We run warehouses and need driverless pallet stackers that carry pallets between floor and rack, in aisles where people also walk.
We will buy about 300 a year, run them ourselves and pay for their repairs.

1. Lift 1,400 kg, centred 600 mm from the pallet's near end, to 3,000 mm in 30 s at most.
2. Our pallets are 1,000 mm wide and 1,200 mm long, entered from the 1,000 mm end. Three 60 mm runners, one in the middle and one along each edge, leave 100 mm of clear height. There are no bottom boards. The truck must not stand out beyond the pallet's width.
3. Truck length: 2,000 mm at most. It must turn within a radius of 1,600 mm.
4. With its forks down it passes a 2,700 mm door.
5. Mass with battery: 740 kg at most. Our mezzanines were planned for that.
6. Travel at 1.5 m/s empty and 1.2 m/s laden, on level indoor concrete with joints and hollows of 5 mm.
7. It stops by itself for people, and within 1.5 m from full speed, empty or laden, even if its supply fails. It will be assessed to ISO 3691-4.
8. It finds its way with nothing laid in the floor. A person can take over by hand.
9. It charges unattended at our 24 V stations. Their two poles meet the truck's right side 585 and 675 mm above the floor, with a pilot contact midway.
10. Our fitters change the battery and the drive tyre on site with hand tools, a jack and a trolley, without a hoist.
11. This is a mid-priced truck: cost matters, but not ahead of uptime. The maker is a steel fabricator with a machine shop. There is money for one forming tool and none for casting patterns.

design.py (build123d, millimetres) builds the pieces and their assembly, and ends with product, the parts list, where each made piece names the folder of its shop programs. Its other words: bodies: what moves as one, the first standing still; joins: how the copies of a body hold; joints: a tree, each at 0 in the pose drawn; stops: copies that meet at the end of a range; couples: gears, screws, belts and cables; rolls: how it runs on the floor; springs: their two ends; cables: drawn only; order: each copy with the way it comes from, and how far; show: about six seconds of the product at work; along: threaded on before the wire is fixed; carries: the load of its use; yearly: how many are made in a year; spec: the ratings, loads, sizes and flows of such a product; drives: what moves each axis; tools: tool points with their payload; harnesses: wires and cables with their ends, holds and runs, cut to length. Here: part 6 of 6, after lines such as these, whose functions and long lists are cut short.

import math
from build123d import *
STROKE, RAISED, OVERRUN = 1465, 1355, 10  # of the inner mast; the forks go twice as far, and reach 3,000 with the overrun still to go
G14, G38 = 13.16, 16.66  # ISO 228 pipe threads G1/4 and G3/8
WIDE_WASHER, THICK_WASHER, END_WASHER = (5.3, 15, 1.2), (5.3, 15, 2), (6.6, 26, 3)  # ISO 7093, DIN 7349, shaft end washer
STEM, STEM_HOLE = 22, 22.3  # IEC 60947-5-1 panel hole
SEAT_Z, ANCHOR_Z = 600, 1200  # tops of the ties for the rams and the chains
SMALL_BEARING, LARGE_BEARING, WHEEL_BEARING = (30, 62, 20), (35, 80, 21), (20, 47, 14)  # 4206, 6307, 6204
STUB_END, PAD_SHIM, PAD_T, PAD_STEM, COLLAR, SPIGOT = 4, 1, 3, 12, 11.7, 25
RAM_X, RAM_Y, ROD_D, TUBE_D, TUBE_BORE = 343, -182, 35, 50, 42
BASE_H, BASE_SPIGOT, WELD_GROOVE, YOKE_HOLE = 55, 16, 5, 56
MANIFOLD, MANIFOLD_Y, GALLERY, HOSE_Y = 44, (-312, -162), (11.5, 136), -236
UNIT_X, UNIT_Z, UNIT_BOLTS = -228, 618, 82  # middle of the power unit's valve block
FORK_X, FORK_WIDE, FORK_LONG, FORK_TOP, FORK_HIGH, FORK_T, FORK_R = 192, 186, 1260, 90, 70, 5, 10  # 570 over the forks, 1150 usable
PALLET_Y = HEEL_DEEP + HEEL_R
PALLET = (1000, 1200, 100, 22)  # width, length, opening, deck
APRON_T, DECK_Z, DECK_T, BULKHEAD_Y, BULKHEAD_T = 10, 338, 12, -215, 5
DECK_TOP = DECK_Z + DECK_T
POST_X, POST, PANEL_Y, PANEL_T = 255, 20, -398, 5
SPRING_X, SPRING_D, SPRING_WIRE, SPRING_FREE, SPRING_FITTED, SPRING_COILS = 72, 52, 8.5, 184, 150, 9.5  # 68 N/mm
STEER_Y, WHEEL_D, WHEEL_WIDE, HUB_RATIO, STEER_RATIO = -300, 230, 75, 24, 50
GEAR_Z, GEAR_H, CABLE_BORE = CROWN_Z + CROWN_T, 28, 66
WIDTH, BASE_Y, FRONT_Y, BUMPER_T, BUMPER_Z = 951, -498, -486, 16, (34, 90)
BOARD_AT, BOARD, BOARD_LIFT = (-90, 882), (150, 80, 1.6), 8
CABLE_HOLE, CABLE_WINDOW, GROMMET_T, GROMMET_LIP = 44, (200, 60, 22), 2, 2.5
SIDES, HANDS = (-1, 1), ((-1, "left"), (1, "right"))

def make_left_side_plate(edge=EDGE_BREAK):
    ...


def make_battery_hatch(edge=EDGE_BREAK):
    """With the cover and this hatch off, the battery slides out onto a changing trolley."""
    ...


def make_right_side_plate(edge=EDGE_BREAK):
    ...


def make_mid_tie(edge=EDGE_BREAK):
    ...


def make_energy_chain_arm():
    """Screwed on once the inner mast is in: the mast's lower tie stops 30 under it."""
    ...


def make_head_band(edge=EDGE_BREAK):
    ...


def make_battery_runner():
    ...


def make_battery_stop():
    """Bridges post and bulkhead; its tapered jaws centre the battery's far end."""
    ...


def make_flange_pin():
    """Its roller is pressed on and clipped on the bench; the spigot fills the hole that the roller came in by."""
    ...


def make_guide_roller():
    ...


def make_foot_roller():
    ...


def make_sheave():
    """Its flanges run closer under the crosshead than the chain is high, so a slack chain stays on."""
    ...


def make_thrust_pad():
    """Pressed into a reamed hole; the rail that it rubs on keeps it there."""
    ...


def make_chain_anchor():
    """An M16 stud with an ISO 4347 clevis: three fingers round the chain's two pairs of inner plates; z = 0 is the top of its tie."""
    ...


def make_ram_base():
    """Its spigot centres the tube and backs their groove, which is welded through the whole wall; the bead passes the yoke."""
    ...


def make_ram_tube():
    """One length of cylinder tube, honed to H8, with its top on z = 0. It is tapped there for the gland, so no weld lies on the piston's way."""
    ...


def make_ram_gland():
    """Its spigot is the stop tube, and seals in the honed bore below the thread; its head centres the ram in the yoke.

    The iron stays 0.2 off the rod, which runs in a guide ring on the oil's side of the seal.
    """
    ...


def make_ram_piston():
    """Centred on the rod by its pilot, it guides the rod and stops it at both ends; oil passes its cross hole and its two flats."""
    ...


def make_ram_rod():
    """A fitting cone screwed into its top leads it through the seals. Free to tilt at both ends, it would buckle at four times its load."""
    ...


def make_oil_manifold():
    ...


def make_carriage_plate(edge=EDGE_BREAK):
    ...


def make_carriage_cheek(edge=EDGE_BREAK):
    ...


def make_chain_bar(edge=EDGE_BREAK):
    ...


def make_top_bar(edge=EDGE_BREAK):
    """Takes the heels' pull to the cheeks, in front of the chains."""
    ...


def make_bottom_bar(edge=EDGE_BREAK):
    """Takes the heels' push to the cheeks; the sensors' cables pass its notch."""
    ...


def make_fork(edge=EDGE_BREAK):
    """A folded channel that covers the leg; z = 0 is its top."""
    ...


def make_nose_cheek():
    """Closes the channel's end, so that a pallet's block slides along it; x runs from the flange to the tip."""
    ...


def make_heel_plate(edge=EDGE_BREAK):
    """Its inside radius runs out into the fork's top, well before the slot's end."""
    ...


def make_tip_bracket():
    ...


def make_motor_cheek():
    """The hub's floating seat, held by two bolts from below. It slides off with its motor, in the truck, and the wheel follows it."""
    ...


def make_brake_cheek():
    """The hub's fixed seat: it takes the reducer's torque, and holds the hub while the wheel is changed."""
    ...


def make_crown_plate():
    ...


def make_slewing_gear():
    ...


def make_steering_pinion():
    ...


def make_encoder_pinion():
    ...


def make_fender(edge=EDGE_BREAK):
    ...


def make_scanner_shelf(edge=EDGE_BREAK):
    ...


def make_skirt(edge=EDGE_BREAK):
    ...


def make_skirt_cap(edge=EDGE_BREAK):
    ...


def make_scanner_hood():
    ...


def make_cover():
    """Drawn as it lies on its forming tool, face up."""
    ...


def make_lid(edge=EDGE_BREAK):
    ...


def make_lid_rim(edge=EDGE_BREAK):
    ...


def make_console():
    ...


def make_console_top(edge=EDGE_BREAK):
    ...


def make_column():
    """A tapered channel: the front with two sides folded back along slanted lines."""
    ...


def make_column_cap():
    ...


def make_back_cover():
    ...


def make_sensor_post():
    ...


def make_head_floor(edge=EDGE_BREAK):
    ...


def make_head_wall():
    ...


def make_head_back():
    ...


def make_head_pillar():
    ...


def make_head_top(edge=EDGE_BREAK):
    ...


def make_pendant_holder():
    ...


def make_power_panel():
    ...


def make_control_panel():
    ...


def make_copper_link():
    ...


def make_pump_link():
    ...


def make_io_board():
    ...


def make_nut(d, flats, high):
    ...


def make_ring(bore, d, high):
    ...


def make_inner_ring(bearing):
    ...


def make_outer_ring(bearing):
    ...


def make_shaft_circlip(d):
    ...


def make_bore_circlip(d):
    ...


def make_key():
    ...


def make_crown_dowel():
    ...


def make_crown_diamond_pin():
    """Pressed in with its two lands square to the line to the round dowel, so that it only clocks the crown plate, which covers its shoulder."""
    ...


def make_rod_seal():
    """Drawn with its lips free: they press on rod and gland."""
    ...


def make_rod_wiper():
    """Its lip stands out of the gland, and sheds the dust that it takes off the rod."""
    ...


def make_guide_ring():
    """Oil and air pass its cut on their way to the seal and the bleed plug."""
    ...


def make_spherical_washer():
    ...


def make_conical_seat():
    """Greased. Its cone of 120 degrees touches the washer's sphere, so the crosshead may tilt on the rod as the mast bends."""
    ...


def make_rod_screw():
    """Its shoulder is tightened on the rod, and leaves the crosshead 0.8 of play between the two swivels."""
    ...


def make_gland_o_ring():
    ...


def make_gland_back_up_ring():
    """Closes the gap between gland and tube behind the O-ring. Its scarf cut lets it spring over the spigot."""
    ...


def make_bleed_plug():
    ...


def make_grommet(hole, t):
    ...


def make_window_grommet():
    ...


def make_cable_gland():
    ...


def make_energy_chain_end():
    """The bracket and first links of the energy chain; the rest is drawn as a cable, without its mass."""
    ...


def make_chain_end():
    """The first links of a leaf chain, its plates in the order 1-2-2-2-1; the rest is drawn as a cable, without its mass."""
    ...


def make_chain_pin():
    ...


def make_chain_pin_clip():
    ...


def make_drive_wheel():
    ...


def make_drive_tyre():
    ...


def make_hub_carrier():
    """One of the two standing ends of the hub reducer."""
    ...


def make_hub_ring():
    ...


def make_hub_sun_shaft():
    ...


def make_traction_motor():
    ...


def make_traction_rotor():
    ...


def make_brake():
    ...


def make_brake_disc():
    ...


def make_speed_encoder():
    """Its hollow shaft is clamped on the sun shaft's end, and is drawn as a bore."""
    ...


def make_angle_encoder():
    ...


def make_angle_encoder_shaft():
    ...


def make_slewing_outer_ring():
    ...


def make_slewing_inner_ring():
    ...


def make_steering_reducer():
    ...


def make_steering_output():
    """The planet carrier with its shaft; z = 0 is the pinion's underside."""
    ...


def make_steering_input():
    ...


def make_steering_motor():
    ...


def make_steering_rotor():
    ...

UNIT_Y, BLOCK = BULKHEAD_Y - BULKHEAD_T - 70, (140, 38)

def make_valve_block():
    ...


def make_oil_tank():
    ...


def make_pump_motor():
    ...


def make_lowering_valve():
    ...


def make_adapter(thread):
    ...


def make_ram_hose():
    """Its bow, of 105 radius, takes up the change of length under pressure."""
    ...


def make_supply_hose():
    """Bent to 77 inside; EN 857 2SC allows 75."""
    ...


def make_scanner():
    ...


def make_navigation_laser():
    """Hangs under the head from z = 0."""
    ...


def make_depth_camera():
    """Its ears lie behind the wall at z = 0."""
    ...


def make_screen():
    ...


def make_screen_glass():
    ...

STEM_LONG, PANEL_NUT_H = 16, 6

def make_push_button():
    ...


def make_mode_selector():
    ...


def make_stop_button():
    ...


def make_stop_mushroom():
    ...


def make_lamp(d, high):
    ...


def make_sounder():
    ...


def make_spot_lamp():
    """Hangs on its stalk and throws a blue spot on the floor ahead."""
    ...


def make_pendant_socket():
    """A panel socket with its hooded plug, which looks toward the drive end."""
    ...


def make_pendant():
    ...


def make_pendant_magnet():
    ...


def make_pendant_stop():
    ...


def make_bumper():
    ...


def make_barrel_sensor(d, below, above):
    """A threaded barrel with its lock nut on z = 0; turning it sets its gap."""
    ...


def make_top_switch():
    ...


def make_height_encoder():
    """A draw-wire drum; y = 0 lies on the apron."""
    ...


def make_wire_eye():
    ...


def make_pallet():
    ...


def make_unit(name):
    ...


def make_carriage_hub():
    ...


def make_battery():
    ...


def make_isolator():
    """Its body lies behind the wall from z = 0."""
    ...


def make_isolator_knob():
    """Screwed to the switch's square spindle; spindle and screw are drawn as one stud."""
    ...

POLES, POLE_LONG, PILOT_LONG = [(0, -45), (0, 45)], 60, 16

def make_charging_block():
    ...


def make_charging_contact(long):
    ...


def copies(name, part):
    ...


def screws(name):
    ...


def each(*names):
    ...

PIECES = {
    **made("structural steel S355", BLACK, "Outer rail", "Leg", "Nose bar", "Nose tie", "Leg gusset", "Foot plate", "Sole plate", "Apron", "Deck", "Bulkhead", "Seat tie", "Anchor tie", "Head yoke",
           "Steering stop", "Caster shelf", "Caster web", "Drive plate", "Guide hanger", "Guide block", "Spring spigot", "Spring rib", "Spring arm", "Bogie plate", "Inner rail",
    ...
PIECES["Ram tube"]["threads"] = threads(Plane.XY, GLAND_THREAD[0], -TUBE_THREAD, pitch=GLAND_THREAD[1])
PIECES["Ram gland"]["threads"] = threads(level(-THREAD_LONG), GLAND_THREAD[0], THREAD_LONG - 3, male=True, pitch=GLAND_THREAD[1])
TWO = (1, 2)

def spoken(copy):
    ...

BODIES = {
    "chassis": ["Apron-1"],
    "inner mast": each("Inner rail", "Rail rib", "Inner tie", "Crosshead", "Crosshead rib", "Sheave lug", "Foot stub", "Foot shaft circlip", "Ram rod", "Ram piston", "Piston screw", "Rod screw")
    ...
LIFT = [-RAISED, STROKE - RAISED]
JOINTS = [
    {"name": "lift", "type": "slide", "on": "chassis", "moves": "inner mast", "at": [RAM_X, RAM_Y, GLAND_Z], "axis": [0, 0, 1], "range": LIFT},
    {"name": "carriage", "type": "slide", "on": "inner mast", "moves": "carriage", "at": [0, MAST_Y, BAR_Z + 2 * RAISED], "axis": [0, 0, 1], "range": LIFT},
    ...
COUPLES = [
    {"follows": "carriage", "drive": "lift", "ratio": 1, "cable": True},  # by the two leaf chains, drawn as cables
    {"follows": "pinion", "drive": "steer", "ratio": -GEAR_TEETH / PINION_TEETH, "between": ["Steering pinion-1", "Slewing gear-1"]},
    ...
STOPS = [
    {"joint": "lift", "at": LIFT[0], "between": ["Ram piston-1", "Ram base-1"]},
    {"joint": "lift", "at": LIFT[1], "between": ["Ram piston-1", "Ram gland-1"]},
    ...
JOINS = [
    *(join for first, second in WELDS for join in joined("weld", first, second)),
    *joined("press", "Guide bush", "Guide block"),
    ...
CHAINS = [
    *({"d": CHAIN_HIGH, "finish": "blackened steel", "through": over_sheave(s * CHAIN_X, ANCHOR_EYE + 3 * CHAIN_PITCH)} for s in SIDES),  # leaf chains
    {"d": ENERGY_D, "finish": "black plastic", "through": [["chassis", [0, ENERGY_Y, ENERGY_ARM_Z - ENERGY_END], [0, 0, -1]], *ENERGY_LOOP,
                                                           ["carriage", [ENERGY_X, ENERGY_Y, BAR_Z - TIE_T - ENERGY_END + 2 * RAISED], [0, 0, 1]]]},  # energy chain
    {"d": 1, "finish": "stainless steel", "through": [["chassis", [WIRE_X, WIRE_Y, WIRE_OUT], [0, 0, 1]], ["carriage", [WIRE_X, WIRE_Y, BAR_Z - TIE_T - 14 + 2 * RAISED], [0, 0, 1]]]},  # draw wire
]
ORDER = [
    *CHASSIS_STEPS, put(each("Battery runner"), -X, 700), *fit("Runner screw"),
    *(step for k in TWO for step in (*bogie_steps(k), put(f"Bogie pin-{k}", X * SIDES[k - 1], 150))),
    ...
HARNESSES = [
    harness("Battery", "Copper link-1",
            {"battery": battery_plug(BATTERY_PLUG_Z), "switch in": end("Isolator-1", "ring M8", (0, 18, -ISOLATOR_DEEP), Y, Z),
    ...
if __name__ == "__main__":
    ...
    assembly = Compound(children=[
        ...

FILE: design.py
        *copies("Flange pin", make_flange_pin()),  # Flange pin
        *screws("Pin screw"),  # Pin screw
        *copies("Guide roller", make_guide_roller()),  # Guide roller
        *copies("Foot roller", make_foot_roller()),  # Foot roller
        *copies("Sheave", make_sheave()),  # Sheave
        *copies("Roller bearing inner", make_inner_ring(SMALL_BEARING)),  # Roller bearing inner
        *copies("Roller bearing outer", make_outer_ring(SMALL_BEARING)),  # Roller bearing outer
        *copies("Foot bearing inner", make_inner_ring(LARGE_BEARING)),  # Foot bearing inner
        *copies("Foot bearing outer", make_outer_ring(LARGE_BEARING)),  # Foot bearing outer
        *copies("Roller bore circlip", make_bore_circlip(SMALL_BEARING[1])),  # Roller bore circlip
        *copies("Roller shaft circlip", make_shaft_circlip(SMALL_BEARING[0])),  # Roller shaft circlip
        *copies("Foot bore circlip", make_bore_circlip(LARGE_BEARING[1])),  # Foot bore circlip
        *copies("Foot shaft circlip", make_shaft_circlip(LARGE_BEARING[0])),  # Foot shaft circlip
        *copies("Pad shim", make_ring(13, 19, PAD_SHIM)),  # Pad shim
        *copies("Thrust pad", make_thrust_pad()),  # Thrust pad
        *copies("Chain anchor", make_chain_anchor()),  # Chain anchor
        *copies("Anchor nut", make_nut(16, 24, 14.8)),  # Anchor nut
        *copies("Anchor lock nut", make_nut(16, 24, 8)),  # Anchor lock nut
        *copies("Chain end", make_chain_end()),  # Chain end
        *copies("Chain pin", make_chain_pin()),  # Chain pin
        *copies("Chain pin clip", make_chain_pin_clip()),  # Chain pin clip
        *copies("Energy chain end", make_energy_chain_end()),  # Energy chain end
        *screws("Energy chain screw"),  # Energy chain screw
        *copies("Energy chain arm", make_energy_chain_arm()),  # Energy chain arm
        *screws("Chain arm screw"),  # Chain arm screw
        *copies("Cable gland", make_cable_gland()),  # Cable gland
        *copies("Ram base", make_ram_base()),  # Ram base
        *copies("Ram nut", make_nut(16, 24, 14.8)),  # Ram nut
        *copies("Ram tube", make_ram_tube()),  # Ram tube
        *copies("Ram gland", make_ram_gland()),  # Ram gland
        *copies("Guide ring", make_guide_ring()),  # Guide ring
        *copies("Rod seal", make_rod_seal()),  # Rod seal
        *copies("Rod wiper", make_rod_wiper()),  # Rod wiper
        *copies("Gland O-ring", make_gland_o_ring()),  # Gland O-ring
        *copies("Gland back-up ring", make_gland_back_up_ring()),  # Gland back-up ring
        *copies("Bleed plug", make_bleed_plug()),  # Bleed plug
        *copies("Ram piston", make_ram_piston()),  # Ram piston
        *copies("Ram rod", make_ram_rod()),  # Ram rod
        *screws("Piston screw"),  # Piston screw
        *copies("Spherical washer", make_spherical_washer()),  # Spherical washer
        *copies("Conical seat", make_conical_seat()),  # Conical seat
        *copies("Rod screw", make_rod_screw()),  # Rod screw
        *copies("Oil manifold", make_oil_manifold()),  # Oil manifold
        *screws("Manifold screw"),  # Manifold screw
        *copies("Hose adapter", make_adapter(G14)),  # Hose adapter
        *copies("Burst valve", make_adapter(G14)),  # Burst valve
        *copies("Port adapter", make_adapter(G38)),  # Port adapter
        *copies("Ram hose", make_ram_hose()),  # Ram hose
        *copies("Supply hose", make_supply_hose()),  # Supply hose
        *copies("Valve block", make_valve_block()),  # Valve block
        *copies("Oil tank", make_oil_tank()),  # Oil tank
        *copies("Pump motor", make_pump_motor()),  # Pump motor
        *copies("Lowering valve", make_lowering_valve()),  # Lowering valve
        *screws("Power unit screw"),  # Power unit screw
        *copies("Carriage plate", make_carriage_plate()),  # Carriage plate
        *copies("Carriage cheek", make_carriage_cheek()),  # Carriage cheek
        *copies("Chain bar", make_chain_bar()),  # Chain bar
        *copies("Top bar", make_top_bar()),  # Top bar
        *copies("Bottom bar", make_bottom_bar()),  # Bottom bar
        *copies("Fork", make_fork()),  # Fork
        *copies("Nose cheek", make_nose_cheek()),  # Nose cheek
        *copies("Heel plate", make_heel_plate()),  # Heel plate
        *copies("Tip bracket", make_tip_bracket()),  # Tip bracket
        *copies("Tip sensor", make_barrel_sensor(18, 14, 36)),  # Tip sensor
        *copies("Pallet sensor", make_barrel_sensor(18, 14, 36)),  # Pallet sensor
        *copies("Carriage hub", make_carriage_hub()),  # Carriage hub
        *screws("Hub screw"),  # Hub screw
        *copies("Wire eye", make_wire_eye()),  # Wire eye
        *copies("Pallet", make_pallet()),  # Pallet
        *copies("Drive wheel", make_drive_wheel()),  # Drive wheel
        *copies("Drive tyre", make_drive_tyre()),  # Drive tyre
        *copies("Hub ring", make_hub_ring()),  # Hub ring
        *copies("Hub sun shaft", make_hub_sun_shaft()),  # Hub sun shaft
        *copies("Hub carrier", make_hub_carrier()),  # Hub carrier
        *screws("Wheel screw"),  # Wheel screw
        *copies("Motor cheek", make_motor_cheek()),  # Motor cheek
        *copies("Brake cheek", make_brake_cheek()),  # Brake cheek
        *screws("Carrier screw"),  # Carrier screw
        *copies("Traction motor", make_traction_motor()),  # Traction motor
        *copies("Traction rotor", make_traction_rotor()),  # Traction rotor
        *screws("Motor screw"),  # Motor screw
        *copies("Brake", make_brake()),  # Brake
        *copies("Brake disc", make_brake_disc()),  # Brake disc
        *screws("Brake screw"),  # Brake screw
        *copies("Speed encoder", make_speed_encoder()),  # Speed encoder
        *screws("Speed encoder screw"),  # Speed encoder screw
        *copies("Crown plate", make_crown_plate()),  # Crown plate
        *copies("Crown dowel", make_crown_dowel()),  # Crown dowel
        *copies("Crown diamond pin", make_crown_diamond_pin()),  # Crown diamond pin
        *screws("Crown screw"),  # Crown screw
        *screws("Crown bolt"),  # Crown bolt
        *screws("Ear bolt"),  # Ear bolt
        *copies("Slewing gear", make_slewing_gear()),  # Slewing gear
        *screws("Gear screw"),  # Gear screw
        *copies("Slewing inner ring", make_slewing_inner_ring()),  # Slewing inner ring
        *copies("Slewing outer ring", make_slewing_outer_ring()),  # Slewing outer ring
        *screws("Slewing screw"),  # Slewing screw
        *copies("Steering reducer", make_steering_reducer()),  # Steering reducer
        *screws("Reducer screw"),  # Reducer screw
        *copies("Steering input", make_steering_input()),  # Steering input
        *copies("Steering motor", make_steering_motor()),  # Steering motor
        *copies("Steering rotor", make_steering_rotor()),  # Steering rotor
        *screws("Steering motor screw"),  # Steering motor screw
        *copies("Steering output", make_steering_output()),  # Steering output
        *copies("Steering pinion", make_steering_pinion()),  # Steering pinion
        *copies("Pinion key", make_key()),  # Pinion key
        *screws("Pinion set screw"),  # Pinion set screw
        *copies("Pinion washer", make_ring(*END_WASHER)),  # Pinion washer
        *screws("Pinion screw"),  # Pinion screw
        *copies("Angle encoder", make_angle_encoder()),  # Angle encoder
        *copies("Angle encoder shaft", make_angle_encoder_shaft()),  # Angle encoder shaft
        *screws("Angle encoder screw"),  # Angle encoder screw
        *copies("Encoder pinion", make_encoder_pinion()),  # Encoder pinion
        *copies("Steering switch", make_barrel_sensor(12, DECK_TOP - GEAR_Z - 2, 12)),  # Steering switch
        *copies("Top switch", make_top_switch()),  # Top switch
        *screws("Top switch screw"),  # Top switch screw
        *copies("Height encoder", make_height_encoder()),  # Height encoder
        *screws("Encoder screw"),  # Encoder screw
        *copies("Scanner shelf", make_scanner_shelf()),  # Scanner shelf
        *copies("Skirt cap", make_skirt_cap()),  # Skirt cap
        *copies("Scanner hood", make_scanner_hood()),  # Scanner hood
        *copies("Safety scanner", make_scanner()),  # Safety scanner
        *screws("Scanner screw"),  # Scanner screw
        *copies("Skirt nut", make_nut(8, 14, 6.5)),  # Skirt nut
        *screws("Skirt screw"),  # Skirt screw
        *screws("Bumper screw"),  # Bumper screw
        *copies("Depth camera", make_depth_camera()),  # Depth camera
        *screws("Camera screw"),  # Camera screw
        *screws("Pallet camera screw"),  # Pallet camera screw
        *copies("Cover", make_cover()),  # Cover
        *copies("Cover washer", make_ring(*WIDE_WASHER)),  # Cover washer
        *screws("Cover screw"),  # Cover screw
        *copies("Lid", make_lid()),  # Lid
        *copies("Lid rim", make_lid_rim()),  # Lid rim
        *screws("Lid screw"),  # Lid screw
        *copies("Console top", make_console_top()),  # Console top
        *copies("Column", make_column()),  # Column
        *copies("Column cap", make_column_cap()),  # Column cap
        *copies("Back cover", make_back_cover()),  # Back cover
        *screws("Back cover screw"),  # Back cover screw
        *copies("Sensor post", make_sensor_post()),  # Sensor post
        *copies("Head floor", make_head_floor()),  # Head floor
        *copies("Head back", make_head_back()),  # Head back
        *copies("Head pillar", make_head_pillar()),  # Head pillar
        *copies("Head top", make_head_top()),  # Head top
        *screws("Head screw"),  # Head screw
        *copies("Stay washer", make_ring(*THICK_WASHER)),  # Stay washer
        *screws("Stay screw"),  # Stay screw
        *copies("Navigation laser", make_navigation_laser()),  # Navigation laser
        *screws("Laser screw"),  # Laser screw
        *copies("Screen", make_screen()),  # Screen
        *copies("Screen glass", make_screen_glass()),  # Screen glass
        *screws("Screen screw"),  # Screen screw
        *copies("Push button", make_push_button()),  # Push button
        *copies("Mode selector", make_mode_selector()),  # Mode selector
        *copies("Stop button", make_stop_button()),  # Stop button
        *copies("Pendant socket", make_pendant_socket()),  # Pendant socket
        *copies("Green lamp", make_lamp(56, 40)),  # Green lamp
        *copies("Sounder", make_sounder()),  # Sounder
        *copies("Spot lamp", make_spot_lamp()),  # Spot lamp
        *copies("Beacon", make_lamp(44, 48)),  # Beacon
        *copies("Antenna", make_lamp(46, 12)),  # Antenna
        *copies("Amber lamp", make_lamp(56, 20)),  # Amber lamp
        *copies("Panel nut", make_nut(STEM, 26, PANEL_NUT_H)),  # Panel nut
        *copies("Stop mushroom", make_stop_mushroom()),  # Stop mushroom
        *copies("Pendant holder", make_pendant_holder()),  # Pendant holder
        *screws("Holder screw"),  # Holder screw
        *copies("Pendant", make_pendant()),  # Pendant
        *copies("Pendant magnet", make_pendant_magnet()),  # Pendant magnet
        *copies("Pendant stop", make_pendant_stop()),  # Pendant stop
        *copies("Power panel", make_power_panel()),  # Power panel
        *copies("Control panel", make_control_panel()),  # Control panel
        *copies("Deck grommet", make_grommet(CABLE_HOLE, DECK_T)),  # Deck grommet
        *copies("Wall grommet", make_grommet(CABLE_HOLE, PANEL_T)),  # Wall grommet
        *copies("Window grommet", make_window_grommet()),  # Window grommet
        *screws("Panel screw"),  # Panel screw
        *copies("Computer", make_unit("Computer")),  # Computer
        *copies("Safety controller", make_unit("Safety controller")),  # Safety controller
        *copies("Converter", make_unit("Converter")),  # Converter
        *copies("Contactor", make_unit("Contactor")),  # Contactor
        *copies("Fuse box", make_unit("Fuse box")),  # Fuse box
        *copies("Pump drive", make_unit("Pump drive")),  # Pump drive
        *copies("Traction drive", make_unit("Traction drive")),  # Traction drive
        *copies("Steering drive", make_unit("Steering drive")),  # Steering drive
        *screws("Unit screw"),  # Unit screw
        *copies("Copper link", make_copper_link()),  # Copper link
        *copies("Pump link", make_pump_link()),  # Pump link
        *copies("Terminal nut", make_nut(8, 13, 6.8)),  # Terminal nut
        *copies("IO board", make_io_board()),  # IO board
        *copies("Board spacer", make_ring(3.2, 6, BOARD_LIFT)),  # Board spacer
        *screws("Board screw"),  # Board screw
        *copies("Battery", make_battery()),  # Battery
        *screws("Battery screw"),  # Battery screw
        *copies("Battery runner", make_battery_runner()),  # Battery runner
        *screws("Runner screw"),  # Runner screw
        *copies("Battery stop", make_battery_stop()),  # Battery stop
        *copies("Battery hatch", make_battery_hatch()),  # Battery hatch
        *screws("Hatch screw"),  # Hatch screw
        *copies("Isolator", make_isolator()),  # Isolator
        *copies("Isolator knob", make_isolator_knob()),  # Isolator knob
        *copies("Charging block", make_charging_block()),  # Charging block
        *copies("Charging contact", make_charging_contact(POLE_LONG)),  # Charging contact
        *copies("Pilot contact", make_charging_contact(PILOT_LONG)),  # Pilot contact
        *screws("Charging screw"),  # Charging screw
        *copies("Left side plate", make_left_side_plate()),  # Left side plate
        *copies("Right side plate", make_right_side_plate()),  # Right side plate
        *copies("Mid tie", make_mid_tie()),  # Mid tie
        *copies("Head band", make_head_band()),  # Head band
        *copies("Fender", make_fender()),  # Fender
        *copies("Skirt", make_skirt()),  # Skirt
        *copies("Bumper", make_bumper()),  # Bumper
        *copies("Console", make_console()),  # Console
        *copies("Head wall", make_head_wall()),  # Head wall
    ])

PAYLOAD = 1400
LOAD_CENTRE = [0, PALLET_Y + PALLET[1] / 2, FORK_TOP + 2 * RAISED]

product = {
    "name": "Autonomous stacker forklift",
    "yearly": 300,

    "pieces": PIECES,
    "bodies": BODIES,
    "joins": JOINS,
    "joints": JOINTS,
    "stops": STOPS,
    "couples": COUPLES,
    "springs": [{"copy": f"Drive spring-{k}", "from": ["drive module", [s * SPRING_X, STEER_Y, DECK_TOP]], "to": ["chassis", [s * SPRING_X, STEER_Y, DECK_TOP + SPRING_FITTED]]}
                for k, s in zip(TWO, SIDES)],
    "rolls": {"along": [0, 1, 0], "driven_by": "traction", "wheels": [["traction", "Drive tyre-1"], *([spoken(copy), copy] for copy in each("Caster wheel", "Load roller"))]},
    "drives": [
        # Two 35 mm rams at 18 MPa working and 20 MPa relief pressure, 6.7 l/min
        # Its "brake" is the check valve and the closed lowering valve
        {"joint": "lift", "by": ["Ram tube-2", "Ram rod-2"], "rated": 34600, "peak": 38400, "speed": 58, "brake": True},
        # 1.27 N m x 50 x 4.8 at 87 %
        {"joint": "steer", "by": ["Steering motor-1", "Steering rotor-1"], "rated": 265, "peak": 510, "speed": 75},
        # 4.8 N m, 14.4 at peak, x 24 at 92 %; 1.5 m/s. Slowing down, where the gear's losses help, it gives the reducer's 350 N m
        # 0.15 g laden takes 340 N m beside the rolling drag, and a friction of 0.56 under the wheel's 5.3 kN: 0.49 m from 1.2 m/s
        # The brake's first stage gives 0.11 g empty, where 0.14 g would lift the bogies at full height; both give 384 N m: 0.15 g laden, or a slope of 15 %
        {"joint": "traction", "by": ["Traction motor-1", "Traction rotor-1"], "rated": 105, "peak": 315, "speed": 750, "brake": True},
    ],
    "tools": [{"on": "Fork-1", "at": LOAD_CENTRE, "payload_kg": PAYLOAD}],
    "carries": [{"on": each("Fork"), "newtons": round(9.81 * PAYLOAD)}],
    # Rails
    #   B+, LIVE   battery 24 V 180 Ah (160 A fuse inside) through the isolator; 35 mm2 as far as the fuse box; while the pump runs, the truck only creeps
    #   CHARGE     80 A from the charging plate, which the battery keeps dead until a charger meets the pilot contact; harnesses Charging and Pilot
    #   MOTOR+     line contactor, 125 A fuse, pump links: the pump drive ramps the motor, 120 A, to the speed that the IO board pulses on PUMP (Chassis)
    #   TRACTION+  line contactor, 125 A fuse: traction drive 75 A, 200 A in the phases for the second of a stop; harness Wheel unit (motor, encoder)
    #   STEERING+  line contactor, 25 A fuse: steering drive 20 A, 50 A peak; harness Steering motor (motor, encoder)
    #   +24V       10 A fuse, stabiliser 8 A with a store for 2 s, then a fuse each: computer 5 A, IO board 5 A, safety controller with sensors, pendant and brake 4 A; harness Bus, with CAN
    #   STAGE1, 2  the brake's two coils, 0.35 and 0.9 A, each switched on both poles by a tested output of the safety controller (Brake)
    #   KEY        3 A fuse: keeps the logic of both servo drives alive, and precharges them before the line contactor closes (Bus)
    #   AUX        3 A fuse on the IO board: lamps and buttons (Tower), steering switches and height encoder (Chassis), Battery data and top switch
    #   SAFE       AUX through the safety controller's relay: the pump drive's input and the coil of the lowering valve (Chassis)
    # The computer feeds and reads laser, cameras and screen; the pallet camera and the fork sensors through the carriage hub, by Ethernet (Mast).
    # The safety controller reads speed encoder (Brake), angle encoder (Steering angle), height encoder and mode selector, and by them picks one of each scanner's
    # 32 field sets over its data link. The fields allow for 0.10 g; a warning field slows the truck. With the forks above 600 it allows 0.3 m/s.
    # For a scanner it has the traction drive ramp down at 0.15 g, or 0.05 g with the forks above 600, and then takes away SAFE, both drives' torque and both brake coils.
    # For a stop button, the pendant's stop, the bumper or a ramp that fails it cuts torque, line contactor and STAGE1 at once. STAGE2 follows at standstill,
    # or after 0.1 s if the forks are low and the truck slows by less than 0.10 g. The check valve holds the load.
    "cables": CHAINS,
    "harnesses": HARNESSES,
    "order": ORDER,
    "show": [{"move": {"lift": -1250}, "seconds": 2}, {"move": {"traction": 360}, "seconds": 1.5}, {"move": {"steer": 90}, "seconds": 1}, {"move": {"steer": 0}, "seconds": 1},
             {"move": {"lift": LIFT[1] - OVERRUN}, "seconds": 2}, {"move": {"traction": 0}, "seconds": 1.5}, {"move": {"lift": 0}, "seconds": 0.5}],
    # A wheel lifts on these slopes. Empty: 26 % toward the drive end, 14 % at full height; sideways 9 % and 5 %, where it goes over at 27 % and 12 %
    # Laden at full height: 5.6 % sideways and 8 % toward the forks, where it goes over at 16 %
    "spec": {"grams": 740000, "size": [WIDTH, None, None], "volts": 24,
             "flows": [{"of": "oil", "bar": 200, "in": [UNIT_X + BLOCK[0] / 2, HOSE_Y, UNIT_Z], "out": [s * RAM_X, RAM_Y, SEAT_Z + BASE_H - 4], "bore": 5} for s in SIDES],
             "loads": [{"in": copy, "bar": 200} for copy in each("Ram tube")]},
}
